**Tail-rotor servo for model helicopters**

**Who needs it**
- Display teams and flying schools that run 500 to 800 class model helicopters and repair them themselves. The tail servo corrects throughout every flight and takes the knocks of a crash.

**Product**
- A low-profile, geared position servo with one output shaft.
- 1,500 a year.

**Performance at 7.4 V**
- Stall torque 0.94 N·m, in bursts, on a 15 mm horn.
- 0.31 N·m for long periods in flight, in air up to 40 °C.
- 1,333°/s (60° in 0.045 s).
- Travel 60° each way.
- Free play at the output no more than 0.5°.
- Works from 4.8 to 8.4 V.

**Must fit**
- Frame opening 41 × 21.5 mm; four 4.3 mm grommet holes on 48 × 10 mm, open to the ends.
- Output axis on the long centreline, 11.1 mm from the middle of the hole pattern, at the lead's end.
- Horns with a 25-tooth, 5.9 mm spline and an M3 centre screw.
- Three-contact keyed servo plug, 2.54 mm pitch, 5 A peak.

**Limits**
- 34 mm from underside to shaft tip.
- 65 g.

**Environment and upkeep**
- Constant vibration, dust and grass; no water resistance needed.
- A 10 N pull on the lead must not reach its joints inside.
- Any gear can be changed with a screwdriver and no soldering.

**Maker**
- A precision model-equipment firm with machining, gear cutting, sheet work, moulding, printing, finishing and electronics assembly, and the usual suppliers of castings, heat treatment, motors, bearings and fasteners.

## Design

**What the tail asks of one shaft**

The stall torque on a 15 mm horn pushes 0.94 / 0.015 = 63 N. That sizes the teeth, bearings and stop. The long-term load, 0.31 N·m, sizes the winding and its cooling. The speed, 1,333°/s, is 222 rpm at the output. The body below the mounting holes must pass through a 41 × 21.5 mm opening, and the whole must stay under 34 mm high, so height and width decide most of the layout.

**A motor that stands under its gears**

A brushed motor needs simpler electronics, but its brushes would wear through every flight of small corrections. I take a three-phase motor with an inner magnet rotor, in a can 16 mm across and 11.7 mm long.

It stands upright. Lying down, the same can would need 16 mm of height, which is 4.3 mm more. The shaft tip would rise from 30.8 to 35.1 mm, over the limit, and one stage would have to turn the drive through a right angle.

At 2.2 mN·m per ampere, the plug's 5 A gives 11 mN·m. Reaching 0.94 N·m at an estimated 63 per cent efficiency takes 0.94 / (0.011 × 0.63) = 136:1. The rotor then turns at 222 × 136.4 = 30,300 rpm. Its ideal no-load speed at 7.4 V is 7.4 / 0.0022 = 3,360 rad/s, or 32,100 rpm, which leaves a little for friction.

**Four stages between the side walls**

With the last stage at 31:11, three stages would leave 48:1 for two, about 7:1 each. Even on a ten-tooth pinion at module 0.3, the wheel has 70 teeth and a 21 mm pitch circle. That fills the opening and leaves no case wall. So there are four stages: 44:10, 48:12, 33:12 and 31:11.

Modules run 0.3, 0.3, 0.4 and 0.5, and faces 1, 1.4, 2 and 3.3 mm, as the tooth force grows. On the output wheel it is 0.94 / 0.00775 = 121 N. With a form factor near 0.3, the root stress is 121 / (3.3 × 0.5 × 0.3) = 244 MPa, which suits hardened steel. Module 0.6 with the same teeth would put the wheel's tips 20.8 mm from the middle, beyond the case's end face at 20.25 mm. At 0.5 they clear the end wall by 0.2 mm.

The output gear is hardened stainless 420. The second and third wheels are 42CrMo4, and their pinions are case-hardened 16MnCr5. The first wheel turns at 6,900 rpm and carries little, so it is 7075 aluminium for low inertia.

A pinion hobbed in one piece with its wheel needs run-out beside the wheel, and there is no height for that. The pinion of each compound gear is therefore cut alone, turned down at one end to a toothed stub and pressed into a toothed hole in its wheel.

**A seat that bridges the motor pinion**

Gears 1 and 3 share one axis, and gear 1 runs on gear 3's lower journal. Gear 2's axis then falls 0.9 mm from the motor's, so its lower bush needs a seat where the motor pinion already stands. Moving the motor along the case would break the first gear centre, and swinging it round gear 1 would push it through a side wall. Instead, a 6 mm pedestal bridges the pinion, hollowed to 4.4 mm beneath. Gear 2 is a bell that hangs over the pedestal, so its wheel stays low. Gear 1 slides in sideways under the edge of the bridge.

Gears 2 and 3 turn on 1.98 mm journals in four bronze bushes. In a stall the worst bush carries about 110 N.

**Holding the output against the horn**

Two 6 × 10 × 3 ball bearings sit 7.65 mm apart. With the horn force 5 mm above the upper one, and the mesh force at its worst direction, each carries at most about 140 N against a static rating of 218 N.

A lower bearing standing on the deck would reach x = 6.1 mm, while gear 1 reaches 7.4 mm: they clash. The deck, 1.8 mm thick above the shaft sensor, is too thin to sink it. So the lower bearing goes inside a skirt under the output wheel and rides on a hollow post. A lug under the skirt runs in a groove and stops the shaft at 90° each way.

**Reading the shaft through the post**

A magnetic sensor would not wear, but the rotor magnet spins 18.6 mm away and could disturb it. I use a conductive-plastic potentiometer under the post. Its split tongue springs into a slot in the output gear, which takes up play. Both sit 0.4 mm off the axis, so they join one way only.

**A case that is also the heat sink**

Holding the rated load takes 1.7 A and makes 1.7² × 1.35 = 3.9 W. A plastic wall only 0.9 mm thick round the 6.8 mm long motor seat would add about 34 K (3.9 × 0.0009 / (0.3 × 0.00034)). In aluminium the drop is negligible.

The case is three parts in 6061-T6, milled from bar and anodised black. Casting or moulding tools suit larger runs than 1,500 a year, and the bearing seats would still need machining. Seams at 4.2 and 13 mm open each part to a cutter from above and below. Four M2 × 18 screws clamp the stack. Two sleeves round opposite screws align the bearings and bushes across the upper seam.

**Five amperes and one lead**

The control board sits beside the motor, under the potentiometer. It measures the bridge current and ends each pulse at 5 A. A stall makes 5² × 1.35 = 34 W, so after half a second the current falls to 1.7 A, and further if the winding reaches 120 °C. The firmware for this isn't in the model yet. Hall sensors in the motor time the phases.

No wire crosses a moving joint. The motor's wires drop through a notch in the board and are soldered on its open underside. The lead leaves through a silicone strain relief, whose keeper bears on the inside of the wall. A polyester sheet separates the wiring from the cover.

The wound stator, rotor magnet, bearings, potentiometer, screws and plug are bought.

**Building it, and changing a gear**

The motor goes in from below, with its pinion slipped on, and is held by two screws through the deck, then come the potentiometer and board. Gear 1 slides into mesh, followed by the lower bearing, output gear, gear 2, gear 3, upper bearing and top case. The cover and four screws close it. For a gear change, the four screws free the top case, and the output gear and the three compound gears come out with the wiring untouched. The motor pinion slides on a flatted shaft, and the bridge 0.2 mm above keeps it there. To change it, the two motor screws are undone as well: the motor drops 12 mm on its wires, tips over and lets the pinion be pulled off.

**Check against the brief**

- Stall torque: to be tested; 0.94 N·m by calculation, resting on the efficiency estimate.
- Speed: to be tested; 1,333°/s by calculation, if friction and iron losses take under (7.4 − 3,170 × 0.0022) / 1.35 = 0.3 A, which has yet to be worked out.
- 0.31 N·m for long: to be tested. In still air, about 4,800 mm² of surface at 10 W/m²K would warm by 80 K, to 120 °C in 40 °C air, and the controller would cut back. It relies on moving air: the flow past the mounted servo, and the winding's rise over the case, have to be worked out. On the bench, a case that hot burns fingers, so the controller cuts the current to 0.6 A once the command has stayed within 0.5° for 30 s. Those 30 s bring 3.9 × 30 = 117 J, which warms the servo by about 3 K, and 0.6² × 1.35 = 0.49 W then holds the rise to about 10 K. A new command gives the full current back. That no flight keeps the command so still for so long has to be tested.
- Travel: met, 60° each way, with stops at 90°.
- Free play: to be tested. Cut backlash gives 0.24° at the output, and the motor pinion's play on its flat about 0.05°; journal and bearing play add to it. The 0.011 mm in gear 3's bushes alone adds at least 0.08°, which leaves at most 0.13° for the rest: those clearances must be fixed and summed before release.
- 4.8 to 8.4 V: to be tested. At 4.8 V the winding takes at most 4.8 / 1.35 = 3.6 A, so torque falls.
- Frame, axis, spline and plug: met; the body is 40.5 × 21 mm, and is tilted to pass the strain relief through first. The 4.3 mm holes lie on 48 × 10 mm, open to the ends, the axis 11.1 mm from their middle. The spline has 25 teeth on 5.9 mm and an M3 thread; the plug, three contacts at 2.54 mm for 5 A peak.
- Height: met, 30.8 mm of 34 mm.
- Mass: to be weighed, 56 g as drawn; the rest of the lead and the boards' components add about 5 g. That leaves 4 g under the limit on an estimate, so both have to be specified first.
- Vibration and dust: to be tested. Screws get thread locker, the seams are stepped and the bearings shielded.
- Lead pull: to be tested.
- Gear change: met, each compound gear as a pair. A pressed motor pinion would have to be changed with the motor, by soldering, so it slides on. Its top stands 11.3 mm above the middle case's underside, so a 12 mm drop clears it; that takes 14.2 mm of the motor's shortest wire, which is 15 mm long. Wear of the looser fit, and of the bridge that the pinion can rise and rub against, has to be tested.

Some weak spots stay open. The potentiometer wears, and replacing it or the motor needs soldering; its rated life has to be compared with the tail's constant corrections. There is no brake, so the output is free without power. A short on the board could set the lead alight, so a 7 A fuse sits where the supply enters the board. Loaded to three quarters it carries 5.25 A, just over the 5 A peak, but a blown one frees the tail in flight: it has to be tested to pass every 5 A burst on a hot board, and to open on a short before the lead is harmed. Flank pressure in the last stage is estimated at 1,400 MPa in a stall and needs an endurance test, once the output gear has been given a hardness that allows it. The potentiometer's screw must stay 3 mm long: a 5 mm one would run into gear 1.

design.py (build123d, millimetres) builds the pieces and their assembly, and ends with product, the parts list, where each made piece names the folder of its shop programs. Its other words: bodies: what moves as one, the first standing still; joins: how the copies of a body hold; joints: a tree, each at 0 in the pose drawn; couples: gears, screws, belts and cables; cables: drawn only; order: each copy with the way it comes from, and how far; show: about six seconds of the product at work; part_of: the larger machine; yearly: how many are made in a year; spec: the ratings, loads, sizes and flows of such a product; drives: what moves each axis; tools: tool points with their payload. Part 1 of 2:

FILE: design.py
"""Low-profile brushless tail-rotor servo. The three case parts share one origin, under the middle of the case."""
import math
from collections import namedtuple

from build123d import *


# ---- Case, outside
LENGTH, WIDTH, CORNER_R = 40.5, 21, 1
LOWER_SEAM, UPPER_SEAM, SHOULDER, CROWN, BOSS_TOP, TIP = 4.2, 13, 24.6, 26.2, 26.8, 30.8
SEAM_CHAMFER, BASE_CHAMFER, END_CHAMFER, SIDE_CHAMFER, CROWN_CHAMFER = 0.2, 0.5, 0.4, 0.7, 0.25
CROWN_END, NOSE, RAMP, BOSS_D = 19.8, -18.4, 45, 12.6
CROWN_WIDTH, NOSE_R, NOSE_SWEEP = 19, 6, 34  # plan of the raised deck
TAB_SPAN, TAB_Z, TAB_T = 54.5, 16.6, 2.2
TAB_WIDTH, TAB_R, TAB_ROOT_R = 19, 1.5, 1.6
MOUNT_X, MOUNT_Y, MOUNT_D, MOUNT_SLOT = 48, 10, 4.3, 2.8  # standard servo mount, 48 x 10, for rubber grommets
SCREW_X, RELIEF_H, RELIEF_R = 36, 1.6, 2.1
SCREW_Y = 16.5
SCREW_D, SCREW_HEAD_D, SCREW_HEAD_H = 2, 3.5, 1.3
SCREW_L, SCREW_PITCH, SCREW_CLEAR, SCREW_THREAD, SCREW_DRILL = 18, 0.4, 2.2, 7.4, 8.6

# ---- Fits
RUN, SLIP, PRESS, GLUE, FLOAT = 0.03, 0.02, 0.01, 0.04, 0.1  # on the diameter; FLOAT along the output and the rotor
SEAT_PLAY, STUB_PRESS, BUSH_PRESS = 0.005, 0.02, 0.015  # inner rings and the motor pinion slide on; stubs and bushes are tight
LEAD_IN, EDGE = 0.3, 0.15  # chamfers of seats and of small parts

# ---- Gear train
Gear = namedtuple("Gear", "module teeth shift")
PRESSURE_ANGLE = 20
MOTOR_PINION, WHEEL_1 = Gear(0.3, 10, 0.4), Gear(0.3, 44, -0.4)
PINION_1, WHEEL_2 = Gear(0.3, 12, 0.5), Gear(0.3, 48, -0.5)
PINION_2, WHEEL_3 = Gear(0.4, 12, 0.3), Gear(0.4, 33, -0.3)
PINION_3, OUTPUT_WHEEL = Gear(0.5, 11, 0.35), Gear(0.5, 31, -0.35)
FACE_1, FACE_2, FACE_3, FACE_4 = 1, 1.4, 2, 3.3
THINNING = 0.01  # backlash cut into each gear
END_FLOAT, GEAR_GAP, OUTPUT_GAP = 0.2, 0.35, 0.25  # float of each gear stack, within 0.12; the air over a wheel is 0.15 more than its float
STUB_1, STUB_2, STUB_3 = 4, 5.2, 6  # each pinion's teeth are turned down to this and pressed into its wheel
PILOT_1, PILOT_2, PILOT_3 = 3.3, 4.3, 4.9  # the toothed holes clear the roots of the stubs
BELL_D, BELL_BORE = 8.4, 6.6  # gear 2 hangs over the seat of its bush
BUSH_BORE, BUSH_D, BUSH_L, FLANGE_D, FLANGE_T = 2, 3, 1.3, 4.2, 0.4
JOURNAL_D, JOURNAL_R = BUSH_BORE - SLIP, 0.1  # pinions 2 and 3 are cut on their shafts; 0.011 of play is left in a pressed bush
GEAR_1_BORE = JOURNAL_D + RUN  # gear 1 runs on gear 3's lower journal; its wheel closes this bore by 0.006
NEST_D, NEST_H = 4.4, 0.2  # gear 1 drops over the flange of its bush, which centres it until gear 3 goes in


def polar(r, degrees):
    return r * math.cos(math.radians(degrees)), r * math.sin(math.radians(degrees))


def centres(pinion, wheel):
    return pinion.module * (pinion.teeth + wheel.teeth) / 2


def tip_d(gear):
    return gear.module * (gear.teeth + 2 + 2 * gear.shift)


OUTPUT_X = 11.1
MIDDLE_X = OUTPUT_X - centres(PINION_3, OUTPUT_WHEEL)
FAR_X = MIDDLE_X - centres(PINION_2, WHEEL_3)
MOTOR_X = MIDDLE_X - centres(MOTOR_PINION, WHEEL_1)

DECK = 14.1  # top of the gear deck
PINION_1_Z = DECK + FLANGE_T
WHEEL_1_Z = PINION_1_Z - NEST_H
WHEEL_2_Z = WHEEL_1_Z + FACE_1 + GEAR_GAP
GEAR_3_Z = WHEEL_2_Z + FACE_2 + GEAR_GAP
WHEEL_3_Z = GEAR_3_Z + FACE_4 + OUTPUT_GAP
GEAR_TOP = WHEEL_3_Z + FACE_3
CEILING = GEAR_TOP + END_FLOAT + FLANGE_T
PEDESTAL_D, PEDESTAL_TOP, PINION_ROOM = 6, 18.4, 4.4  # the seat of gear 2 bridges the motor pinion
PINION_2_Z = PEDESTAL_TOP + FLANGE_T
BELL_TOP = WHEEL_3_Z - GEAR_GAP
TOP_JOURNAL_L = END_FLOAT + FLANGE_T + BUSH_L
UNMESH = 2 * WHEEL_1.module  # gear 1 slides in across the deck this far from its place, and then into mesh
LANE_FROM, LANE_TO = MIDDLE_X - tip_d(WHEEL_1) / 2 - OUTPUT_GAP, 8.05

# ---- Output shaft and bearings: bore, outside, width, land of the inner ring
Bearing = namedtuple("Bearing", "bore outside width land")
LARGE, SMALL = Bearing(6, 10, 3, 7.2), Bearing(1.5, 4, 2, 2.3)  # MR106ZZ, F681XZZ
SMALL_FLANGE_D, SMALL_FLANGE_T, RING_EDGE, SHIELD_GAP = 5, 0.6, 0.1, 0.1
LARGE_SEAT_D, SMALL_SEAT_D = LARGE.outside, SMALL.outside + SLIP  # the thin rings aren't pressed: H7 push fits, and bonded slip fits
OUTPUT_JOURNAL, ROTOR_JOURNAL = LARGE.bore - SEAT_PLAY, SMALL.bore - SEAT_PLAY
UPPER_Z, LOWER_Z = GEAR_TOP + GEAR_GAP, WHEEL_2_Z
POST_TOP = LOWER_Z + LARGE.width
SHAFT_SHOULDER = UPPER_Z - FLOAT  # the case screws can't clamp the bearings
SPLINE_TEETH, SPLINE_D, SPLINE_NOSE, SPLINE_NOSE_H = 25, 5.9, 4.9, 0.8  # Futaba 25T horn spline
SPLINE_DEPTH, SPLINE_RUN_OUT, JOURNAL_TOP = 0.3, 0.9, 26.3  # milled 90 degree grooves, which run out inside the boss
HORN_D, HORN_PITCH, HORN_THREAD, HORN_DRILL = 3, 0.5, 5, 6.5  # M3 horn screw
SHAFT_D, SHAFT_HOLE, RING_RELIEF, RELIEF_T = 6.8, 6.3, 8.4, 0.1
SKIRT_D, POST_BORE, KEY_Z = 13.4, 3.3, POST_TOP + 0.2  # the lower bearing sits in a skirt under the wheel, on a hollow post
TRAVEL, STOP_ANGLE = 60, 90  # commanded, and to the stop, each way
STOP_R, STOP_W, STOP_H, STOP_ARC = 5.8, 1.2, 1.3, 20  # stop lug under the skirt
PAD_D, PAD_TOP, GROOVE_W = 14.8, LOWER_Z - OUTPUT_GAP, 1.6  # the lug's groove

# ---- Case, inside
ROOM_L, ROOM_W, ROOM_CUT, ROOM_R = 38.8, 18.6, 5.4, 2.5  # eight-sided, to pass the screws
GEAR_ROOM_CUT = 5.7  # leaves a wall round the dowel sleeves
DOWEL_D, DOWEL_DOWN, DOWEL_UP, DOWEL_PLAY = 3, 2, 1.6, 0.005  # two sleeves round the screws align the bearings and bushes across the upper seam
SPIGOT_PLAY, LIP_PLAY, LIP_INSET, LIP_H, LIP_END, FLOOR = 0.1, 0.05, 0.85, 0.8, 16.4, 0.8
LEAD_WALL = ROOM_L / 2 - LIP_INSET  # inner face of cover and middle case at the lead's end
LEDGE, BAY_TOP, BAY_R, MOTOR_WALL = 0.6, 11.3, 1.9, 0.9  # the bay over the board
ROOF_POCKET, ROOF_POCKET_AT, ROOF_TOP = (18, 5.2), (-3.5, 5.7), 25.1
SEAT_EXTRA, REAM_STOCK = 0.5, 0.1  # blind reamed seats are drilled this much deeper and smaller

# ---- Motor, from the underside of its can
MOTOR_Z, MOTOR_D, MOTOR_L, FRONT_T = 1, 16, 11.7, 1.6
MOTOR_FACE = MOTOR_Z + MOTOR_L
STATOR_D, STATOR_BORE, STACK_Z, STACK_L, STATOR_STEP = 14.4, 8, 4, 5, 13.6
SLOTS, YOKE_BORE, SHOE_D, TOOTH_W, SLOT_MOUTH = 6, 12.4, 9, 1.6, 1
COIL_FROM, COIL_TO, COIL_W, END_TURN, TIE_RING = 4.55, 5.7, 4.4, 0.9, (11.2, 13.4, 0.8)
MAGNET_D, MAGNET_Z, MAGNET_L = 7.6, 3.2, 6
CAP_D, CAP_T, CAP_BOSS_D, CAP_H = 14.9, 1, 5.4, 1.6
ROTOR_D, ROTOR_SHOULDER_D, MOTOR_PINION_L = 1.9, 2.3, 2.4  # the magnet stands on the shoulder
NOSE_D, NOSE_FLAT = 1.2, 0.45  # D-cut end of the rotor shaft, its flat this far from the axis
MOTOR_PINION_Z = WHEEL_2_Z - 2 * FLOAT - MOTOR_PINION_L
KEYWAY_W, KEYWAY_H, KEYWAY_R = 6.4, 5.4, 0.8  # one slot in the can lets the wires out and clocks the stator and the Hall board
STATOR_KEY_W, STATOR_KEY_H, HALL_KEY_W, KEY_REACH = 6.35, 0.6, 6.25, 7.8  # their keys, which time the sensors within 1.5 degrees
SMALL_D, SMALL_PITCH, SMALL_CLEAR = 1.6, 0.35, 1.8  # M1.6 screws
MOTOR_SCREW_R, MOTOR_SCREW_ANGLE, MOTOR_SCREW_L = 5.4, 360 / SLOTS, 3  # their tips lie between two coils
SUNK_HEAD_D, SUNK_HEAD_H, SINK_D = 3, 0.95, 3.6
MOTOR_SCREW_Z = DECK - (SINK_D - SMALL_D) / 2 + SUNK_HEAD_H

# ---- Potentiometer
POT_W, POT_H, POT_R, POT_TOP, POT_PLAY = 9.6, 3.8, 1.6, 12.3, 0.1
POT_BUSH_D, POT_BUSH_L, POT_SHAFT_D = 4.5, 2.5, 3
EAR_X, EAR_W, EAR_T, POT_SCREW_L, PAN_HEAD = -6.9, 3.8, 1.2, 3, (3.2, 1.3)  # its screw ends inside the deck, clear of gear 1
KEY_SLOT_W, KEY_SLOT_L, TONGUE_T, TONGUE_H, TONGUE_SLIT = 1.6, 4.2, 1.64, 2, 0.4  # the split tongue springs into its slot
KEY_OFFSET = 0.4  # both lie off the axis, so that they go together one way only
LUG_PITCH, LUG_L, LUG_W, LUG_T, LUG_Z = 1.4, 1.7, 0.8, 0.3, 10.4

# ---- Boards and their wire pads
BOARD_T, BOARD_Z, BOARD_PLAY, BOARD_END, BOARD_GAP, BOARD_R = 0.8, 5.1, 0.1, -2.5, 0.3, 0.5
LEDGE_Z = BOARD_Z + BOARD_T
HALL_D, HALL_HOLE, HALL_Z = 14.2, 5.6, MOTOR_Z + CAP_T
WIRE_WAY_X, WIRE_WAY_W = 2, 8  # the motor's wires pass the control board in this notch
HALL_PITCH, HALL_OUT_X, HALL_IN_X = 0.9, 6.2, 5.3  # pads on the Hall board and under the control board
HALL_WIRES = ["+3V3", "WINDING", "HALL_A", "HALL_B", "HALL_C", "GND"]
PHASE_X, PHASE_OUT_Y, PHASE_IN_Y = 3.15, (-0.9, 2.6, 0.9), (-6, -2.2, 6)  # U, V and W, at the motor and on the board
POT_PAD_X, POT_PAD_Y, POT_PAD_PITCH, LEAD_PAD_X = 0.8, -6.3, 1.2, 12
SHEET, SHEET_X, SHEET_CUT, SHEET_R, SHEET_T = (15, 16), 9.2, 3.2, 1, 0.2

# ---- Lead, strain relief and plug
LEAD_Z, CORE_D = 2.85, 1.4
COLLAR_L, COLLAR_H, SLEEVE_L, SLEEVE_H, SLEEVE_TIP_H = 1.4, 4.2, 4.6, 3, 2.6
COLLAR_W, SLEEVE_W, SLEEVE_TIP_W = 7.6, 6, 5.6
NECK_W, NECK_H, NECK_R, KEEPER_W, KEEPER_H, KEEPER_L = 5.8, 3.5, 0.8, 8.6, 4.1, 1.6  # the keeper bears on the wall all round the notch
KEEPER_SEAT, KEEPER_SEAT_R = (4, 10.2), 0.8  # squares the cover's end for it
NOTCH_H = 3.1  # closing the case squeezes the neck's rubber by a fifth, onto the lead
PHASE_D, SIGNAL_D = 0.8, 0.5  # wires
PLUG_W, PLUG_L, PLUG_H, PLUG_PITCH, CONTACT_W, CONTACT_L = 7.9, 14, 2.6, 2.54, 1.6, 10  # Futaba J plug
PLUG_X, PLUG_NOSE, PLUG_PIN, PLUG_RIB, PLUG_LATCH = 48, 1, 0.7, (12, 1.2, 0.8), (2.5, 1.4)

OUTPUT, MIDDLE, FAR, MOTOR = (OUTPUT_X, 0), (MIDDLE_X, 0), (FAR_X, 0), (MOTOR_X, 0)
POT_SCREW = (OUTPUT_X + EAR_X, 0)
SCREWS = [(i * SCREW_X / 2, j * SCREW_Y / 2) for i, j in ((-1, -1), (1, -1), (1, 1), (-1, 1))]
DOWELS = SCREWS[1::2]
MOUNTS = [(i * MOUNT_X / 2, j * MOUNT_Y / 2) for i, j in ((-1, -1), (1, -1), (1, 1), (-1, 1))]
CAN_HOLES = [polar(j * MOTOR_SCREW_R, MOTOR_SCREW_ANGLE) for j in (-1, 1)]
MOTOR_SCREWS = [(MOTOR_X + x, y) for x, y in CAN_HOLES]
UPRIGHT = (Align.CENTER, Align.CENTER, Align.MIN)


# ---- Features that many pieces use
def peg(d, z0, z1, *spots, mode=Mode.ADD):
    with Locations(*[(x, y, z0) for x, y in spots or [(0, 0)]]):
        Cylinder(d / 2, z1 - z0, align=UPRIGHT, mode=mode)


def bore(d, z0, z1, *spots):
    peg(d, z0, z1, *spots, mode=Mode.SUBTRACT)


def layer(sketch, z0, z1, mode=Mode.ADD, taper=0):
    extrude(Pos(Z=z0) * sketch, amount=z1 - z0, dir=(0, 0, 1), mode=mode, taper=taper)


def pocket(sketch, z0, z1):
    layer(sketch, z0, z1, Mode.SUBTRACT)


def spun(profile, mode=Mode.ADD):
    """A body of revolution about z; the profile is (diameter, z) from one end to the other."""
    with BuildSketch(Plane.XZ) as half:
        Polygon((0, profile[0][1]), *[(d / 2, z) for d, z in profile], (0, profile[-1][1]), align=None)
    revolve(half.sketch, Axis.Z, mode=mode)


def rims(piece, d, *heights):
    """The circular edges of that diameter at those heights."""
    return [e for e in piece.edges().filter_by(GeomType.CIRCLE)
            if abs(e.radius - d / 2) < 1e-4 and any(abs(e.arc_center.Z - z) < 1e-4 for z in heights)]


def border(piece, z):
    """The outer edges of the widest flat face at that height."""
    level = [f for f in piece.faces().filter_by(Plane.XY) if abs(f.center().Z - z) < 1e-4]
    return max(level, key=lambda f: f.bounding_box().diagonal).outer_wire().edges()


# ---- Outlines
def case_plan():
    with BuildSketch() as plan:
        RectangleRounded(LENGTH, WIDTH, CORNER_R)
    return plan.sketch


def room_plan(inset=0, cut=ROOM_CUT, end=None):
    with BuildSketch() as plan:
        Rectangle(ROOM_L, ROOM_W)
        chamfer(plan.vertices(), cut)
        if end:
            split(bisect_by=Plane.YZ.offset(end), keep=Keep.BOTTOM)
        fillet(plan.vertices(), ROOM_R)
        if inset:
            offset(amount=-inset)
    return plan.sketch


def gear_room_plan(inset=0):
    return room_plan(inset, GEAR_ROOM_CUT)


def recess_plan(inset=0):
    return room_plan(inset, end=LEAD_WALL)


def keeper_seat_plan():
    with BuildSketch() as plan:
        with Locations((LEAD_WALL, 0)):
            RectangleRounded(*KEEPER_SEAT, KEEPER_SEAT_R, align=(Align.MAX, Align.CENTER))
    return plan.sketch


def beside_motor(inset, gap, start):
    """The part of the room that lies between the motor and the lead."""
    room = recess_plan(inset)
    with BuildSketch() as plan:
        add(room)
        with Locations(MOTOR):
            Circle(MOTOR_D / 2 + gap, mode=Mode.SUBTRACT)
        with Locations((start, 0)):
            Rectangle(LENGTH, WIDTH, align=(Align.MAX, Align.CENTER), mode=Mode.SUBTRACT)
    return plan.sketch


def bay_plan():
    room = beside_motor(LEDGE, MOTOR_WALL, MOTOR_X)
    with BuildSketch() as plan:
        add(room)
        fillet(plan.vertices().group_by(Axis.X)[0], BAY_R)
    return plan.sketch


def tab_plan():
    body = case_plan()
    with BuildSketch() as plan:
        RectangleRounded(TAB_SPAN, TAB_WIDTH, TAB_R)
        add(body)
        fillet([v for v in plan.vertices() if math.isclose(abs(v.X), LENGTH / 2, abs_tol=1e-4)], TAB_ROOT_R)
    return plan.sketch


def crown_plan():
    with BuildSketch() as plan:
        with Locations((CROWN_END, 0)):
            RectangleRounded(CROWN_END + LENGTH / 2, CROWN_WIDTH, CORNER_R, align=(Align.MAX, Align.CENTER))
    return plan.sketch


def nose_plan():
    """The foot of the ramp: a rounded vee that runs out past the sides."""
    apex = NOSE - NOSE_R * (1 / math.cos(math.radians(NOSE_SWEEP)) - 1)
    flank = apex + WIDTH * math.tan(math.radians(NOSE_SWEEP))
    with BuildSketch() as plan:
        Polygon((apex, 0), (flank, -WIDTH), (LENGTH, -WIDTH), (LENGTH, WIDTH), (flank, WIDTH), align=None)
        fillet(plan.vertices().sort_by(Axis.X)[0], NOSE_R)
    return plan.sketch


def roof_plan():
    with BuildSketch() as plan:
        with Locations(*[(ROOF_POCKET_AT[0], j * ROOF_POCKET_AT[1]) for j in (-1, 1)]):
            RectangleRounded(*ROOF_POCKET, ROOM_R)
    return plan.sketch


def foot_plan():
    """The underside of the cover, with its corners relieved for the screw heads."""
    outside = case_plan()
    with BuildSketch() as plan:
        add(outside)
        with Locations(*[(x + math.copysign(RELIEF_R, x), y + math.copysign(RELIEF_R, y)) for x, y in SCREWS]):
            RectangleRounded(4 * RELIEF_R, 4 * RELIEF_R, RELIEF_R, mode=Mode.SUBTRACT)
    return plan.sketch


def pad_plan(d=PAD_D):
    """A round about the output, less the lane of gear 1."""
    with BuildSketch() as plan:
        with Locations(OUTPUT):
            Circle(d / 2)
        split(bisect_by=Plane.YZ.offset(LANE_TO))
    return plan.sketch


def stop_arc(reach, width):
    with BuildSketch() as plan:
        with BuildLine(mode=Mode.PRIVATE) as way:
            CenterArc((0, 0), STOP_R, -reach, 2 * reach)
        SlotArc(way.edges()[0], width)
    return plan.sketch


def lug_plan():
    return stop_arc(STOP_ARC / 2, STOP_W)


def groove_plan():
    return Pos(*OUTPUT) * stop_arc(STOP_ANGLE + STOP_ARC / 2 - math.degrees((GROOVE_W - STOP_W) / 2 / STOP_R), GROOVE_W)


def key_slot_plan():
    with BuildSketch() as plan:
        with Locations((KEY_OFFSET, 0)):
            SlotOverall(KEY_SLOT_L, KEY_SLOT_W, rotation=90)
    return plan.sketch


def pot_plan(play=0):
    with BuildSketch() as plan:
        RectangleRounded(POT_W + play, POT_W + play, POT_R + play / 2)
    return plan.sketch


def lead_section(x, width, height, radius, z=0):
    with BuildSketch(Plane.YZ.offset(x)) as section:
        with Locations((0, z)):
            RectangleRounded(width, height, radius)
    return section.sketch


def tooth_plan(gear, limit=None, thinning=THINNING):
    """Involute teeth, the first on +x; limit turns their tips down to that diameter."""
    pressure = math.radians(PRESSURE_ANGLE)
    pitch_r = gear.module * gear.teeth / 2
    base_r, root_r, tip_r = pitch_r * math.cos(pressure), pitch_r - gear.module * (1.25 - gear.shift), (limit or tip_d(gear)) / 2
    thickness = math.pi / 2 + 2 * gear.shift * math.tan(pressure) - thinning / gear.module

    def flank(r, tooth, side):
        roll = math.acos(min(base_r / r, 1))
        half = thickness / gear.teeth + math.tan(pressure) - pressure - math.tan(roll) + roll
        return polar(r, 360 * tooth / gear.teeth + side * math.degrees(half))

    foot_r = max(base_r, root_r)
    radii = (foot_r, (3 * foot_r + 2 * tip_r) / 5, tip_r)
    with BuildLine() as tooth:
        for side in (-1, 1):
            ThreePointArc(*[flank(r, 0, side) for r in radii])
            if root_r < base_r:
                Line(flank(root_r, 0, side), flank(base_r, 0, side))
        RadiusArc(flank(tip_r, 0, -1), flank(tip_r, 0, 1), -tip_r)
        RadiusArc(flank(root_r, 0, 1), flank(root_r, 1, -1), -root_r)
    with BuildSketch() as plan:
        add(Face(Wire([edge.moved(place) for place in PolarLocations(0, gear.teeth) for edge in tooth.edges()])))
    return plan.sketch


def socket_plan(pinion, stub, pilot):
    """The toothed hole of a wheel, tight on the flanks and tips of its pinion's stub."""
    teeth = tooth_plan(pinion, stub - STUB_PRESS, THINNING + STUB_PRESS / 2)
    with BuildSketch() as plan:
        add(teeth)
        Circle(pilot / 2)
    return plan.sketch


# ---- Case
def make_top_case():
    seat_top = UPPER_Z + LARGE.width
    with BuildPart() as crown:
        layer(crown_plan(), SHOULDER, CROWN)
        chamfer(border(crown, CROWN), CROWN_CHAMFER)
        layer(nose_plan(), SHOULDER, CROWN, Mode.INTERSECT, taper=RAMP)
    with BuildPart() as case:
        layer(case_plan(), UPPER_SEAM, SHOULDER)
        chamfer(border(case, UPPER_SEAM), SEAM_CHAMFER)
        chamfer(border(case, SHOULDER), END_CHAMFER)
        with BuildSketch(Plane.YZ):
            with Locations((-WIDTH / 2, SHOULDER), (WIDTH / 2, SHOULDER)):
                RegularPolygon(SIDE_CHAMFER, 4)
        extrude(amount=LENGTH, both=True, mode=Mode.SUBTRACT)
        add(crown.part)
        peg(BOSS_D, CROWN, BOSS_TOP, OUTPUT)
        # mounting tabs with open-ended holes
        layer(tab_plan(), TAB_Z, TAB_Z + TAB_T)
        with BuildSketch(Plane.XY.offset(TAB_Z)):
            with Locations(*MOUNTS):
                Circle(MOUNT_D / 2)
            with Locations(*[(math.copysign(TAB_SPAN / 2, x), y) for x, y in MOUNTS]):
                Rectangle(TAB_SPAN - MOUNT_X, MOUNT_SLOT)
        extrude(amount=TAB_T, mode=Mode.SUBTRACT)
        # gear room, and two pockets that leave a rib for the bushes
        pocket(gear_room_plan(), UPPER_SEAM, CEILING)
        pocket(roof_plan(), CEILING, ROOF_TOP)
        chamfer(case.faces().sort_by(Axis.Z)[0].inner_wires()[0].edges(), EDGE)
        # seats of the upper bearing and the bushes
        bore(LARGE_SEAT_D, CEILING, seat_top, OUTPUT)
        bore(RING_RELIEF, seat_top, seat_top + RELIEF_T, OUTPUT)
        bore(SHAFT_HOLE, seat_top, BOSS_TOP, OUTPUT)
        bore(BUSH_D, CEILING, CEILING + BUSH_L + SEAT_EXTRA, MIDDLE, FAR)
        chamfer(rims(case, LARGE_SEAT_D, CEILING), LEAD_IN)
        chamfer(rims(case, BUSH_D, CEILING), EDGE)
        # seats of the dowel sleeves, and M2 threads
        bore(DOWEL_D, UPPER_SEAM, UPPER_SEAM + DOWEL_UP + SEAT_EXTRA, *DOWELS)
        chamfer(rims(case, DOWEL_D, UPPER_SEAM), EDGE)
        bore(SCREW_D, UPPER_SEAM, UPPER_SEAM + SCREW_THREAD, *SCREWS)
        bore(SCREW_D - SCREW_PITCH, UPPER_SEAM, UPPER_SEAM + SCREW_DRILL, *SCREWS)
    return case.part


def make_middle_case():
    with BuildPart() as case:
        layer(case_plan(), LOWER_SEAM, UPPER_SEAM)
        chamfer(border(case, LOWER_SEAM) + border(case, UPPER_SEAM), SEAM_CHAMFER)
        # the gear deck is the spigot of the top case
        layer(gear_room_plan(SPIGOT_PLAY), UPPER_SEAM, DECK)
        chamfer(border(case, DECK), LEAD_IN)
        # seat of gear 2, undercut for gear 1
        peg(PEDESTAL_D, DECK, PEDESTAL_TOP, FAR)
        with Locations((LANE_FROM, 0, DECK)):
            Box(PEDESTAL_D, WIDTH, WHEEL_2_Z - DECK, align=(Align.MIN, Align.CENTER, Align.MIN), mode=Mode.SUBTRACT)
        bore(BUSH_D, PEDESTAL_TOP - BUSH_L - SEAT_EXTRA, PEDESTAL_TOP, FAR)
        # stop groove and bearing post
        layer(pad_plan(), DECK, PAD_TOP)
        pocket(groove_plan(), DECK, PAD_TOP)
        layer(pad_plan(SHAFT_D), PAD_TOP, LOWER_Z)
        peg(OUTPUT_JOURNAL, LOWER_Z, POST_TOP, OUTPUT)
        # from below: recess for cover and board, bay, motor seat, potentiometer seat
        pocket(recess_plan(), LOWER_SEAM, LEDGE_Z)
        pocket(bay_plan(), LEDGE_Z, BAY_TOP)
        bore(MOTOR_D + SLIP, LEDGE_Z, MOTOR_FACE, MOTOR)
        bore(PINION_ROOM, MOTOR_FACE, WHEEL_2_Z, MOTOR)
        pocket(Pos(*OUTPUT) * pot_plan(POT_PLAY), BAY_TOP, POT_TOP)
        bore(POT_BUSH_D, POT_TOP, POT_TOP + POT_BUSH_L + SEAT_EXTRA, OUTPUT)
        bore(POST_BORE, POT_TOP, POST_TOP, OUTPUT)
        bore(BUSH_D, DECK - BUSH_L - SEAT_EXTRA, DECK, MIDDLE)
        bore(SMALL_D, BAY_TOP, DECK, POT_SCREW)
        bore(SCREW_CLEAR, LOWER_SEAM, UPPER_SEAM, *SCREWS)
        bore(DOWEL_D, UPPER_SEAM - DOWEL_DOWN - SEAT_EXTRA, UPPER_SEAM, *DOWELS)
        with Locations(*[(*spot, DECK) for spot in MOTOR_SCREWS]):
            CounterSinkHole(SMALL_CLEAR / 2, SINK_D / 2, DECK - MOTOR_FACE, 90)
        with Locations((LENGTH / 2, 0, LEAD_Z)):
            Box(NECK_W, NECK_W, NOTCH_H, mode=Mode.SUBTRACT)
        chamfer(rims(case, MOTOR_D + SLIP, LEDGE_Z), LEAD_IN)
        chamfer(rims(case, OUTPUT_JOURNAL, POST_TOP), LEAD_IN)
        chamfer(rims(case, BUSH_D, DECK, PEDESTAL_TOP) + rims(case, DOWEL_D, UPPER_SEAM) + rims(case, POT_BUSH_D, POT_TOP), EDGE)
    return case.part


def make_bottom_cover():
    lip_top = LOWER_SEAM + LIP_H
    with BuildPart() as cover:
        layer(case_plan(), 0, LOWER_SEAM)
        chamfer(border(cover, 0), BASE_CHAMFER)
        chamfer(border(cover, LOWER_SEAM), SEAM_CHAMFER)
        pocket(case_plan() - foot_plan(), 0, RELIEF_H)
        # the lip enters the middle case and keeps the board up
        layer(room_plan(LIP_PLAY), LOWER_SEAM, lip_top)
        chamfer(border(cover, lip_top), LEAD_IN)
        pocket(room_plan(LIP_INSET), FLOOR, lip_top)
        bore(SCREW_CLEAR, RELIEF_H, LOWER_SEAM, *SCREWS)
        # seat and notch for the strain relief
        with Locations((LIP_END, 0, LOWER_SEAM)):
            Box(LENGTH, WIDTH, LIP_H, align=(Align.MIN, Align.CENTER, Align.MIN), mode=Mode.SUBTRACT)
        pocket(keeper_seat_plan(), FLOOR, LOWER_SEAM)
        with Locations((LENGTH / 2, 0, LEAD_Z - NOTCH_H / 2)):
            Box(NECK_W, NECK_W, lip_top, align=UPRIGHT, mode=Mode.SUBTRACT)
    return cover.part


def make_dowel_sleeve():
    """z = 0 is the seam: tight below it, a close slip fit above."""
    with BuildPart() as sleeve:
        peg(DOWEL_D + BUSH_PRESS, -DOWEL_DOWN, 0)
        peg(DOWEL_D - DOWEL_PLAY, 0, DOWEL_UP)
        bore(SCREW_CLEAR, -DOWEL_DOWN, DOWEL_UP)
        chamfer(rims(sleeve, DOWEL_D + BUSH_PRESS, -DOWEL_DOWN) + rims(sleeve, DOWEL_D - DOWEL_PLAY, DOWEL_UP), EDGE)
    return sleeve.part


# ---- Gears, each with the lower end of its teeth at z = 0
def spline_groove():
    """A vee along z that ends in a point at the journal."""
    root, full, tip = SPLINE_D / 2 - SPLINE_DEPTH, JOURNAL_TOP + SPLINE_RUN_OUT - GEAR_3_Z, TIP - GEAR_3_Z
    flank = SPLINE_DEPTH + PRESS
    with BuildPart() as groove:
        with BuildSketch(Plane.XY.offset(full)) as vee:
            Polygon((root, 0), (root + flank, -flank), (root + flank, flank), align=None)
        extrude(amount=tip - full, dir=(0, 0, 1))
        loft([vee.sketch.face(), Vertex(root + flank, 0, full - SPLINE_RUN_OUT)])
    return groove.part


def make_output_gear():
    skirt, seat_top, key_z = LOWER_Z - GEAR_3_Z, POST_TOP - GEAR_3_Z, KEY_Z - GEAR_3_Z
    shoulder, spline, tip = SHAFT_SHOULDER - GEAR_3_Z, JOURNAL_TOP - GEAR_3_Z, TIP - GEAR_3_Z
    groove = spline_groove()
    with BuildPart() as shaft:
        peg(SHAFT_D, FACE_4, shoulder)
        peg(OUTPUT_JOURNAL, shoulder, spline)
        chamfer(rims(shaft, OUTPUT_JOURNAL, spline), (OUTPUT_JOURNAL - SPLINE_D) / 2)
        peg(SPLINE_D, spline, tip - SPLINE_NOSE_H)
        with Locations((0, 0, tip - SPLINE_NOSE_H)):
            Cone(SPLINE_D / 2, SPLINE_NOSE / 2, SPLINE_NOSE_H, align=UPRIGHT)
        with PolarLocations(0, SPLINE_TEETH):
            add(groove, mode=Mode.SUBTRACT)
        # thread for the horn screw
        bore(HORN_D, tip - HORN_THREAD, tip)
        bore(HORN_D - HORN_PITCH, tip - HORN_DRILL, tip)
        chamfer(rims(shaft, HORN_D, tip), EDGE)
    with BuildPart() as gear:
        layer(tooth_plan(OUTPUT_WHEEL), 0, FACE_4)
        # skirt with the seat of the lower bearing, stop lug, slot for the potentiometer's tongue
        peg(SKIRT_D, skirt, 0)
        bore(LARGE_SEAT_D, skirt, seat_top)
        bore(RING_RELIEF, skirt, key_z)
        chamfer(rims(gear, LARGE_SEAT_D, skirt), EDGE)
        layer(lug_plan(), skirt - STOP_H, skirt)
        add(shaft.part)
        pocket(key_slot_plan(), key_z, key_z + TONGUE_H)
    return gear.part


PINION_1_L, PINION_2_L, PINION_3_L = GEAR_3_Z - PINION_1_Z, GEAR_TOP - PINION_2_Z, GEAR_TOP - GEAR_3_Z
FOOT_2_L, FOOT_3_L = FLANGE_T + BUSH_L, PINION_1_L + FLANGE_T + BUSH_L
STUB_1_L, BELL_H, BELL_ROOF = FACE_1 - NEST_H, BELL_TOP - WHEEL_2_Z, BELL_TOP - PINION_2_Z


def stubbed_teeth(gear, length, stub_d, stub_l, lead, stub_up=False):
    """A pinion's teeth, turned down at one end to a stub with a lead-in."""
    profile = [(stub_d - 2 * lead, 0), (stub_d, lead), (stub_d, stub_l), (2 * stub_d, stub_l), (2 * stub_d, length)]
    layer(tooth_plan(gear), 0, length)
    spun([(d, length - z if stub_up else z) for d, z in profile], Mode.INTERSECT)


def pinion_shaft(gear, length, stub_d, stub_l, foot, stub_up=False):
    with BuildPart() as piece:
        stubbed_teeth(gear, length, stub_d, stub_l, LEAD_IN, stub_up)
        peg(JOURNAL_D, -foot, length + TOP_JOURNAL_L)
        fillet(rims(piece, JOURNAL_D, 0, length), JOURNAL_R)
        chamfer(rims(piece, JOURNAL_D, -foot, length + TOP_JOURNAL_L), EDGE)
    return piece.part


def make_pinion_1():
    with BuildPart() as piece:
        stubbed_teeth(PINION_1, PINION_1_L, STUB_1, STUB_1_L, EDGE)
        bore(GEAR_1_BORE, 0, PINION_1_L)
        chamfer(rims(piece, GEAR_1_BORE, 0, PINION_1_L), EDGE)
    return piece.part


def make_pinion_2():
    return pinion_shaft(PINION_2, PINION_2_L, STUB_2, BELL_ROOF, FOOT_2_L)


def make_pinion_3():
    return pinion_shaft(PINION_3, PINION_3_L, STUB_3, FACE_3, FOOT_3_L, stub_up=True)


def socket(pinion, stub, pilot, mouth, floor):
    """A wheel's toothed hole, countersunk where the stub enters."""
    pocket(socket_plan(pinion, stub, pilot), min(mouth, floor), max(mouth, floor))
    spun([(pilot + 2 * EDGE, mouth), (pilot - 2 * EDGE, mouth + math.copysign(2 * EDGE, floor - mouth))], Mode.SUBTRACT)


def make_wheel_1():
    with BuildPart() as wheel:
        layer(tooth_plan(WHEEL_1), 0, FACE_1)
        socket(PINION_1, STUB_1, PILOT_1, FACE_1, 0)
        bore(NEST_D, 0, NEST_H)
    return wheel.part


def make_wheel_2():
    with BuildPart() as wheel:
        layer(tooth_plan(WHEEL_2), 0, FACE_2)
        peg(BELL_D, FACE_2, BELL_H)
        chamfer(rims(wheel, BELL_D, BELL_H), LEAD_IN)
        bore(BELL_BORE, 0, BELL_H - BELL_ROOF)
        chamfer(rims(wheel, BELL_BORE, 0), LEAD_IN)
        socket(PINION_2, STUB_2, PILOT_2, BELL_H, 0)
    return wheel.part


def make_wheel_3():
    with BuildPart() as wheel:
        layer(tooth_plan(WHEEL_3), 0, FACE_3)
        socket(PINION_3, STUB_3, PILOT_3, 0, FACE_3)
    return wheel.part


def keyed_plan():
    with BuildSketch() as plan:
        Circle(NOSE_D / 2)
        with Locations((NOSE_FLAT + SLIP, 0)):
            Rectangle(NOSE_D, NOSE_D, align=(Align.MIN, Align.CENTER), mode=Mode.SUBTRACT)
    return plan.sketch


def make_motor_pinion():
    with BuildPart() as piece:
        layer(tooth_plan(MOTOR_PINION), 0, MOTOR_PINION_L)
        pocket(keyed_plan(), 0, MOTOR_PINION_L)
    return piece.part


def make_pin_bush():
    """The flange stands on z = 0, the body hangs under it."""
    with BuildPart() as piece:
        peg(FLANGE_D, 0, FLANGE_T)
        peg(BUSH_D + BUSH_PRESS, -BUSH_L, 0)
        bore(BUSH_BORE, -BUSH_L, FLANGE_T)
        chamfer(rims(piece, BUSH_D + BUSH_PRESS, -BUSH_L) + rims(piece, BUSH_BORE, FLANGE_T), EDGE)
    return piece.part


# ---- Motor, each piece from the underside of the can
FRONT_Z = MOTOR_L - FRONT_T
ROTOR_SEAT, FRONT_SEAT = CAP_H + SMALL_FLANGE_T, FRONT_Z - SMALL_FLANGE_T
ROTOR_FOOT, ROTOR_COLLAR, ROTOR_NECK = ROTOR_SEAT - SMALL.width, FRONT_SEAT - FLOAT, MOTOR_PINION_Z - MOTOR_Z


def make_motor_can():
    with BuildPart() as can:
        peg(MOTOR_D, 0, MOTOR_L)
        bore(CAP_D, 0, CAP_T)
        bore(STATOR_D + GLUE, 0, STACK_Z + STACK_L)
        bore(STATOR_STEP, 0, FRONT_Z)
        bore(SMALL_SEAT_D, FRONT_Z, MOTOR_L)
        bore(SMALL_D, FRONT_Z, MOTOR_L, *CAN_HOLES)
        chamfer(rims(can, MOTOR_D, MOTOR_L), LEAD_IN)
        chamfer(rims(can, CAP_D, 0), EDGE)
        extrude(lead_section(STATOR_BORE / 2, KEYWAY_W, 2 * KEYWAY_H, KEYWAY_R), amount=MOTOR_D, mode=Mode.SUBTRACT)
    return can.part


def make_end_cap():
    with BuildPart() as cap:
        peg(CAP_D - SLIP, 0, CAP_T)
        peg(CAP_BOSS_D, CAP_T, CAP_H)
        bore(SMALL_SEAT_D, 0, CAP_H)
        chamfer(rims(cap, CAP_D - SLIP, CAP_T) + rims(cap, SMALL_SEAT_D, CAP_H), EDGE)
    return cap.part


def make_rotor_shaft():
    end = ROTOR_NECK + MOTOR_PINION_L
    with BuildPart() as shaft:
        peg(ROTOR_JOURNAL, ROTOR_FOOT, ROTOR_NECK)
        peg(ROTOR_SHOULDER_D, ROTOR_SEAT, MAGNET_Z)
        peg(ROTOR_D, MAGNET_Z, ROTOR_COLLAR)
        peg(NOSE_D - SEAT_PLAY, ROTOR_NECK, end)
        chamfer(rims(shaft, ROTOR_JOURNAL, ROTOR_FOOT) + rims(shaft, NOSE_D - SEAT_PLAY, end), EDGE)
        with Locations((NOSE_FLAT, 0, ROTOR_NECK)):
            Box(NOSE_D, 2 * NOSE_D, MOTOR_PINION_L, align=(Align.MIN, Align.CENTER, Align.MIN), mode=Mode.SUBTRACT)
    return shaft.part


def make_stator_core():
    with BuildPart() as core:
        with BuildSketch(Plane.XY.offset(STACK_Z)):
            Circle(SHOE_D / 2)
            with PolarLocations(SHOE_D / 2, SLOTS):
                Rectangle(SHOE_D / 2, SLOT_MOUTH, mode=Mode.SUBTRACT)
            with PolarLocations((SHOE_D + YOKE_BORE) / 4, SLOTS, 180 / SLOTS):
                Rectangle(YOKE_BORE - SHOE_D - 1, TOOTH_W)
            Circle(STATOR_BORE / 2, mode=Mode.SUBTRACT)
        extrude(amount=STACK_L)
        with BuildSketch(Plane.XY.offset(STACK_Z)):
            Circle(STATOR_D / 2)
            Circle(YOKE_BORE / 2, mode=Mode.SUBTRACT)
        extrude(amount=STACK_L)
        # the three lowest laminations carry the key
        with BuildSketch(Plane.XY.offset(STACK_Z)):
            Rectangle(KEY_REACH, STATOR_KEY_W, align=(Align.MIN, Align.CENTER))
            Circle(KEY_REACH, mode=Mode.INTERSECT)
            Circle(STATOR_STEP / 2, mode=Mode.SUBTRACT)
        extrude(amount=STATOR_KEY_H)
    return core.part


def make_stator_winding():
    """Six coils, tied in star by the ring round their lower ends."""
    with BuildPart() as coil:
        with BuildSketch(Plane.YZ.offset(COIL_FROM)):
            with Locations((0, STACK_Z + STACK_L / 2)):
                RectangleRounded(COIL_W, STACK_L + 2 * END_TURN, END_TURN)
                Rectangle(TOOTH_W, STACK_L, mode=Mode.SUBTRACT)
        extrude(amount=COIL_TO - COIL_FROM)
    with BuildPart() as winding:
        inside, outside, height = TIE_RING
        peg(outside, STACK_Z - END_TURN, STACK_Z - END_TURN + height)
        bore(inside, 0, STACK_Z)
        with PolarLocations(0, SLOTS, 180 / SLOTS):
            add(coil.part)
    return winding.part


def make_rotor_magnet():
    with BuildPart() as magnet:
        peg(MAGNET_D, MAGNET_Z, MAGNET_Z + MAGNET_L)
        bore(ROTOR_D + GLUE, MAGNET_Z, MAGNET_Z + MAGNET_L)
        chamfer(rims(magnet, MAGNET_D, MAGNET_Z, MAGNET_Z + MAGNET_L), EDGE)
    return magnet.part


# ---- Boards, sensor, lead
def board_plan():
    room = beside_motor(BOARD_PLAY, BOARD_GAP, BOARD_END)
    with BuildSketch() as plan:
        add(room)
        with Locations((WIRE_WAY_X, 0)):
            Rectangle(MOTOR_D, WIRE_WAY_W, align=(Align.MAX, Align.CENTER), mode=Mode.SUBTRACT)
        fillet(plan.vertices().filter_by_position(Axis.X, BOARD_END - 1, WIRE_WAY_X + 1), BOARD_R)
    return plan.sketch


def hall_plan():
    with BuildSketch() as plan:
        Circle(HALL_D / 2)
        Rectangle(KEY_REACH, HALL_KEY_W, align=(Align.MIN, Align.CENTER))
        fillet([v for v in plan.vertices() if v.X > 0], BOARD_R)
    return plan.sketch


def sheet_plan():
    with BuildSketch() as plan:
        with Locations((SHEET_X, 0)):
            Rectangle(*SHEET)
        chamfer(plan.vertices().group_by(Axis.X)[-1], SHEET_CUT)
        fillet(plan.vertices(), SHEET_R)
    return plan.sketch


def make_control_board():
    with BuildPart() as board:
        layer(board_plan(), 0, BOARD_T)
    return board.part


def make_hall_board():
    with BuildPart() as board:
        layer(hall_plan(), 0, BOARD_T)
        bore(HALL_HOLE, 0, BOARD_T)
    return board.part


def make_insulating_sheet():
    with BuildPart() as sheet:
        layer(sheet_plan(), 0, SHEET_T)
    return sheet.part


def make_pot_body():
    """Its mounting face is z = 0."""
    ear_top = BAY_TOP - POT_TOP
    with BuildPart() as pot:
        layer(pot_plan(), -POT_H, 0)
        peg(POT_BUSH_D - SLIP, 0, POT_BUSH_L)
        chamfer(rims(pot, POT_BUSH_D - SLIP, POT_BUSH_L), EDGE)
        with BuildSketch(Plane.XY.offset(ear_top)):
            SlotCenterPoint((EAR_X / 2, 0), (EAR_X, 0), EAR_W)
        extrude(amount=-EAR_T)
        bore(SMALL_CLEAR, -POT_H, 0, (EAR_X, 0))
        with Locations(((POT_W + LUG_L) / 2, 0, LUG_Z - POT_TOP)):
            with GridLocations(1, LUG_PITCH, 1, 3):
                Box(LUG_L, LUG_W, LUG_T, align=UPRIGHT)
        bore(POT_SHAFT_D + RUN, -POT_H / 2, POT_BUSH_L)
    return pot.part


def make_pot_shaft():
    root = POST_TOP - POT_TOP
    with BuildPart() as shaft:
        peg(POT_SHAFT_D, -POT_H / 2, root + TONGUE_H)
        with BuildSketch(Plane.XZ):
            with Locations((KEY_OFFSET, root)):
                Rectangle(TONGUE_T, TONGUE_H, align=(Align.CENTER, Align.MIN))
            chamfer(vertices().group_by(Axis.Y)[-1], LEAD_IN)
            with Locations((0, root)):
                Rectangle(2 * POT_SHAFT_D, root + POT_H, align=(Align.CENTER, Align.MAX))
        extrude(amount=POT_SHAFT_D, both=True, mode=Mode.INTERSECT)
        with Locations((KEY_OFFSET, 0, root)):
            Box(TONGUE_SLIT, POT_SHAFT_D, TONGUE_H, align=UPRIGHT, mode=Mode.SUBTRACT)
    return shaft.part


WALL_T = LENGTH / 2 - LEAD_WALL


def make_strain_relief():
    """x = 0 is the end face of the case; the lead runs along x."""
    with BuildPart() as relief:
        extrude(lead_section(0, COLLAR_W, COLLAR_H, NECK_R), amount=COLLAR_L)
        chamfer(relief.faces().sort_by(Axis.X)[-1].edges(), LEAD_IN)
        loft([lead_section(COLLAR_L, SLEEVE_W, SLEEVE_H, NECK_R), lead_section(COLLAR_L + SLEEVE_L, SLEEVE_TIP_W, SLEEVE_TIP_H, NECK_R)])
        extrude(lead_section(-WALL_T, NECK_W, NECK_H, NECK_R), amount=WALL_T)
        extrude(lead_section(-WALL_T - KEEPER_L, KEEPER_W, KEEPER_H, NECK_R), amount=KEEPER_L)
        with BuildSketch(Plane.YZ):
            SlotOverall(3 * CORE_D, CORE_D)
        extrude(amount=LENGTH, both=True, mode=Mode.SUBTRACT)
    return relief.part


def make_plug_housing():
    """The cores enter at x = 0; the rib on one side keys it."""
    with BuildPart() as plug:
        Box(PLUG_L, PLUG_W, PLUG_H, align=(Align.MIN, Align.CENTER, Align.MIN))
        chamfer(plug.edges().filter_by(Axis.X).group_by(Axis.Z)[0], LEAD_IN)
        with Locations((PLUG_L / 2, PLUG_W / 2, PLUG_H)):
            Box(*PLUG_RIB, align=(Align.CENTER, Align.MIN, Align.MAX))
        with Locations((0, 0, PLUG_H / 2)), GridLocations(1, PLUG_PITCH, 1, 3):
            Box(PLUG_L - PLUG_NOSE, CONTACT_W, CONTACT_W, align=(Align.MIN, Align.CENTER, Align.CENTER), mode=Mode.SUBTRACT)
            Box(PLUG_L, PLUG_PIN + LEAD_IN, PLUG_PIN + LEAD_IN, align=(Align.MIN, Align.CENTER, Align.CENTER), mode=Mode.SUBTRACT)
        with Locations((PLUG_L / 2, 0, PLUG_H)), GridLocations(1, PLUG_PITCH, 1, 3):
            Box(*PLUG_LATCH, PLUG_H, mode=Mode.SUBTRACT)
    return plug.part


def make_plug_contact():
    nose_first = (Align.MAX, Align.CENTER, Align.CENTER)
    with BuildPart() as contact:
        Box(CONTACT_L, CONTACT_W, CONTACT_W, align=nose_first)
        Box(CONTACT_L / 2, PLUG_PIN, PLUG_PIN, align=nose_first, mode=Mode.SUBTRACT)
    return contact.part


# ---- Standard parts
def make_inner_ring(bearing):
    with BuildPart() as piece:
        peg(bearing.land, 0, bearing.width)
        bore(bearing.bore, 0, bearing.width)
        chamfer(piece.edges().filter_by(GeomType.CIRCLE), RING_EDGE / 2)
    return piece.part


def make_outer_ring(bearing, flanged=False):
    # balls, cage and shields are one band with the ring
    with BuildPart() as piece:
        peg(bearing.outside, 0, bearing.width)
        chamfer(piece.edges().filter_by(GeomType.CIRCLE), RING_EDGE)
        if flanged:
            peg(SMALL_FLANGE_D, 0, SMALL_FLANGE_T)
        bore(bearing.land + SHIELD_GAP, 0, bearing.width)
        shield = bearing.outside - (bearing.land - bearing.bore)
        bore(shield, 0, SHIELD_GAP)
        bore(shield, bearing.width - SHIELD_GAP, bearing.width)
    return piece.part


def cross_recess(top, width, depth):
    for turn in (0, 90):
        with BuildSketch(Plane.XZ.rotated((0, 0, turn))) as wing:
            Polygon((-width / 2, top), (-width / 6, top - depth), (width / 6, top - depth), (width / 2, top), align=None)
        extrude(wing.sketch, amount=width / 9, both=True, mode=Mode.SUBTRACT)


def make_pan_screw(d, length, head_d, head_h):
    with BuildPart() as screw:
        peg(head_d, 0, head_h)
        fillet(rims(screw, head_d, head_h), 0.65 * head_h)
        peg(d, -length, 0)
        chamfer(rims(screw, d, -length), d / 8)
        cross_recess(head_h, 0.55 * head_d, 0.7 * head_h)
    return screw.part


def make_motor_screw():
    cone_h = (SUNK_HEAD_D - SMALL_D) / 2
    with BuildPart() as screw:
        peg(SMALL_D, -MOTOR_SCREW_L, 0)
        chamfer(rims(screw, SMALL_D, -MOTOR_SCREW_L), SMALL_D / 8)
        with Locations((0, 0, -SUNK_HEAD_H)):
            Cone(SMALL_D / 2, SUNK_HEAD_D / 2, cone_h, align=UPRIGHT)
        peg(SUNK_HEAD_D, cone_h - SUNK_HEAD_H, 0)
        cross_recess(0, SMALL_D, cone_h)
    return screw.part


# ---- Places
def meshed(angle, gear, other, toward):
    """The angle at which other, lying that way from gear, has a gap for gear's tooth."""
    return (toward + 180 - (180 - gear.teeth * (toward - angle)) / other.teeth) % (360 / other.teeth)

ANGLE_3 = meshed(0, OUTPUT_WHEEL, PINION_3, 180)
ANGLE_2 = meshed(ANGLE_3, WHEEL_3, PINION_2, 180)
ANGLE_1 = meshed(ANGLE_2, WHEEL_2, PINION_1, 0)
ANGLE_0 = meshed(ANGLE_1, WHEEL_1, MOTOR_PINION, 180)
HEAD_DOWN = (180, 0, 0)

if __name__ == "__main__":
    pin_bush, sleeve, contact, motor_screw = make_pin_bush(), make_dowel_sleeve(), make_plug_contact(), make_motor_screw()
    case_screw = make_pan_screw(SCREW_D, SCREW_L, SCREW_HEAD_D, SCREW_HEAD_H)
    small_inner, small_outer = make_inner_ring(SMALL), make_outer_ring(SMALL, flanged=True)
    in_motor = Location((*MOTOR, MOTOR_Z))
    rotor_bearings = [Location((*MOTOR, MOTOR_Z + ROTOR_SEAT), HEAD_DOWN), Location((*MOTOR, MOTOR_Z + FRONT_SEAT))]
    assembly = Compound(children=[
        Location() * make_middle_case(),  # Middle case-1
        Location() * make_top_case(),  # Top case-1
        Location() * make_bottom_cover(),  # Bottom cover-1
        *[Location((*spot, RELIEF_H), HEAD_DOWN) * case_screw for spot in SCREWS],  # Case screw
        *[Location((*spot, UPPER_SEAM)) * sleeve for spot in DOWELS],  # Dowel sleeve
        Location((*OUTPUT, GEAR_3_Z)) * make_output_gear(),  # Output gear-1
        Location((*OUTPUT, UPPER_Z)) * make_inner_ring(LARGE),  # Upper bearing inner ring-1
        Location((*OUTPUT, UPPER_Z)) * make_outer_ring(LARGE),  # Upper bearing outer ring-1
        Location((*OUTPUT, LOWER_Z)) * make_inner_ring(LARGE),  # Lower bearing inner ring-1
        Location((*OUTPUT, LOWER_Z)) * make_outer_ring(LARGE),  # Lower bearing outer ring-1
        Location((*MIDDLE, GEAR_3_Z), (0, 0, ANGLE_3)) * make_pinion_3(),  # Third pinion-1
        Location((*MIDDLE, WHEEL_3_Z), (0, 0, ANGLE_3)) * make_wheel_3(),  # Third wheel-1
        Location((*FAR, PINION_2_Z), (0, 0, ANGLE_2)) * make_pinion_2(),  # Second pinion-1
        Location((*FAR, WHEEL_2_Z), (0, 0, ANGLE_2)) * make_wheel_2(),  # Second wheel-1
        Location((*MIDDLE, PINION_1_Z), (0, 0, ANGLE_1)) * make_pinion_1(),  # First pinion-1
        Location((*MIDDLE, WHEEL_1_Z), (0, 0, ANGLE_1)) * make_wheel_1(),  # First wheel-1
        Location((*MIDDLE, DECK)) * pin_bush,  # Pin bush-1
        Location((*FAR, PEDESTAL_TOP)) * pin_bush,  # Pin bush-2
        Location((*MIDDLE, CEILING), HEAD_DOWN) * pin_bush,  # Pin bush-3
        Location((*FAR, CEILING), HEAD_DOWN) * pin_bush,  # Pin bush-4
        in_motor * make_motor_can(),  # Motor can-1
        in_motor * make_end_cap(),  # Motor end cap-1
        in_motor * make_stator_core(),  # Motor stator-1
        in_motor * make_stator_winding(),  # Motor winding-1
        in_motor * make_rotor_magnet(),  # Motor rotor-1
        Location((*MOTOR, MOTOR_Z), (0, 0, ANGLE_0)) * make_rotor_shaft(),  # Rotor shaft-1
        *[place * small_inner for place in rotor_bearings],  # Rotor bearing inner ring
        *[place * small_outer for place in rotor_bearings],  # Rotor bearing outer ring
        Location((*MOTOR, MOTOR_PINION_Z), (0, 0, ANGLE_0)) * make_motor_pinion(),  # Motor pinion-1
        Location((*MOTOR, HALL_Z)) * make_hall_board(),  # Hall board-1
        *[Location((*spot, MOTOR_SCREW_Z)) * motor_screw for spot in MOTOR_SCREWS],  # Motor screw
        Location((*OUTPUT, POT_TOP)) * make_pot_body(),  # Potentiometer body-1
        Location((*OUTPUT, POT_TOP)) * make_pot_shaft(),  # Potentiometer shaft-1
        Location((*POT_SCREW, BAY_TOP - EAR_T), HEAD_DOWN) * make_pan_screw(SMALL_D, POT_SCREW_L, *PAN_HEAD),  # Potentiometer screw-1
        Location((0, 0, BOARD_Z)) * make_control_board(),  # Control board-1
        Location((0, 0, FLOOR)) * make_insulating_sheet(),  # Insulating sheet-1
        Location((LENGTH / 2, 0, LEAD_Z)) * make_strain_relief(),  # Strain relief-1
        Location((PLUG_X, 0, 0)) * make_plug_housing(),  # Plug housing-1
        *[Location((PLUG_X + PLUG_L - PLUG_NOSE, k * PLUG_PITCH, PLUG_H / 2)) * contact for k in (-1, 0, 1)],  # Plug contact
    ])


# ---- Wiring
ALONG, BACK, DOWN, UP = [1, 0, 0], [-1, 0, 0], [0, 0, -1], [0, 0, 1]
PHASE_TURNS, HALL_TURN, POT_RUN_Z = ((6.3, 3.2), (4.6, 4.1), (6.3, 3.2)), (9.1, 1.4), 8  # x and z of the service loops


def wire(d, finish, *points):
    return {"d": d, "finish": finish, "through": [["case", list(at), way] for at, way in points]}


def lead_core(k):
    """One of the lead's three cores, from its pad to its contact."""
    y, r, mouth = k * CORE_D, CORE_D / 2, LENGTH / 2 + COLLAR_L + SLEEVE_L
    return wire(CORE_D, "black plastic",
                ((LEAD_PAD_X, y, BOARD_Z - r), [1, 0, -0.1]),
                ((LENGTH / 2 - WALL_T - KEEPER_L, y, LEAD_Z), ALONG),
                ((mouth - 1, y, LEAD_Z), [1, 0, -0.05]),
                ((mouth + 4, y, 1.7), [1, 0, -0.27]),
                ((mouth + 11, y, r), ALONG),
                ((PLUG_X, k * PLUG_PITCH, PLUG_H / 2), ALONG),
                ((PLUG_X + PLUG_L - PLUG_NOSE - CONTACT_L, k * PLUG_PITCH, PLUG_H / 2), ALONG))


def phase_wire(k, colour):
    """Out of the can's slot, round a level loop and back to its pad under the board."""
    out, back, (x, z) = PHASE_OUT_Y[k], PHASE_IN_Y[k], PHASE_TURNS[k]
    start = MOTOR_X + math.sqrt((TIE_RING[1] / 2) ** 2 - out ** 2)
    return wire(PHASE_D, f"{colour} plastic",
                ((start, out, MOTOR_Z + STACK_Z - END_TURN + PHASE_D / 2), [1, 0, -0.1]),
                ((x, out, z), ALONG),
                ((x + abs(back - out) / 2, (out + back) / 2, z), [0, math.copysign(1, back - out), 0]),
                ((x, back, (2 * z + BOARD_Z - PHASE_D / 2) / 3), [-1, 0, 0.35]),
                ((PHASE_X, back, BOARD_Z - PHASE_D / 2), [-1, 0, 0.15]))


def hall_wire(k):
    """Out of the can's slot, along the floor, and up round a loop to its pad under the board."""
    y, (x, low), high = (k - (len(HALL_WIRES) - 1) / 2) * HALL_PITCH, HALL_TURN, BOARD_Z - SIGNAL_D / 2
    out = HALL_Z + BOARD_T + SIGNAL_D / 2
    return wire(SIGNAL_D, "white plastic",
                ((MOTOR_X + HALL_OUT_X, y, out), ALONG),
                ((MOTOR_X + KEY_REACH, y, out), ALONG),
                ((HALL_IN_X, y, low), ALONG),
                ((x, y, low), ALONG),
                ((x + (high - low) / 2, y, (high + low) / 2), UP),
                ((x, y, high), BACK),
                ((HALL_IN_X, y, high), BACK))


def pot_wire(k, colour):
    """From its lug, under the potentiometer, to the board's far corner."""
    lug, y, pad_y = OUTPUT_X + POT_W / 2 + LUG_L - LUG_W / 2, k * LUG_PITCH, POT_PAD_Y + k * POT_PAD_PITCH
    return wire(SIGNAL_D, f"{colour} plastic",
                ((lug, y, LUG_Z), DOWN),
                ((lug - (LUG_Z - POT_RUN_Z), y, POT_RUN_Z), BACK),
                ((POT_PAD_X + POT_RUN_Z - LEDGE_Z, pad_y, POT_RUN_Z), BACK),
                ((POT_PAD_X, pad_y, LEDGE_Z), DOWN))


def made(folder, material, finish, **more):
    return {"folder": folder, "material": material, "finish": finish, **more}


def bought(name, material, finish, grams, **more):
    return {"bought": name, "material": material, "finish": finish, "grams": grams, **more}


def thread(d, pitch, length, start=0):
    return [{"male": True, "d": d, "pitch": pitch, "from": [0, 0, -start], "to": [0, 0, -length]}]


def hinge(name, body, spot, z, **more):
    return {"name": name, "type": "hinge", "on": "case", "moves": body, "at": [*spot, z], "axis": UP, **more}


def mesh(follows, drive, pinion, wheel, *between):
    return {"follows": follows, "drive": drive, "ratio": -wheel.teeth / pinion.teeth, "between": list(between)}


def put(*copies, way=UP, travel=12):
    return {"put": list(copies), "from": way, "travel": travel}


def bearing(name, n=1):
    return f"{name} bearing inner ring-{n}", f"{name} bearing outer ring-{n}"


BLACK, STALL_TORQUE = "black anodised", 0.94
STATOR = "frameless brushless motor stator 14.4 x 5, keyed, 6 slots, 3 phases, 1.35 ohm, 7.4 V 1.7 A continuous, 11 mNm at stall, class H wire"
POT = "potentiometer 5 kohm, conductive plastic, 220 deg, split shaft"
PLUG = "Futaba J servo plug, 3 contacts at 2.54, keyed, 3 A continuous, 5 A peak"
LARGE_BEARING, SMALL_BEARING = "ball bearing MR106ZZ 6 x 10 x 3", "flanged shielded ball bearing F681XZZ 1.5 x 4 x 2"

product = {
    "name": "Low-profile brushless tail-rotor servo",
    "yearly": 1500,
    "part_of": "model helicopter",
    "pieces": {
        "Top case": made("top_case", "aluminium 6061-T6", BLACK),
        "Middle case": made("middle_case", "aluminium 6061-T6", BLACK),
        "Bottom cover": made("bottom_cover", "aluminium 6061-T6", BLACK),
        "Dowel sleeve": made("dowel_sleeve", "stainless steel 303", "stainless steel"),
        "Output gear": made("output_gear", "stainless steel 420", "stainless steel"),
        "Third pinion": made("pinion_3", "case-hardening steel 16MnCr5", "steel"),
        "Third wheel": made("wheel_3", "alloy steel 42CrMo4", "steel"),
        "Second pinion": made("pinion_2", "case-hardening steel 16MnCr5", "steel"),
        "Second wheel": made("wheel_2", "alloy steel 42CrMo4", "steel"),
        "First pinion": made("pinion_1", "alloy steel 42CrMo4", "steel"),
        "First wheel": made("wheel_1", "aluminium 7075-T6", "aluminium"),
        "Motor pinion": made("motor_pinion", "brass C360", "brass"),
        "Pin bush": made("pin_bush", "phosphor bronze", "bronze"),
        "Motor can": made("motor_can", "free-cutting steel 11SMnPb30", "nickel"),
        "Motor end cap": made("end_cap", "aluminium 6061-T6", BLACK),  # the oxide insulates it from the tracks under the Hall board
        "Rotor shaft": made("rotor_shaft", "stainless steel 420", "stainless steel"),
        "Hall board": made("hall_board", "FR4", "green plastic"),
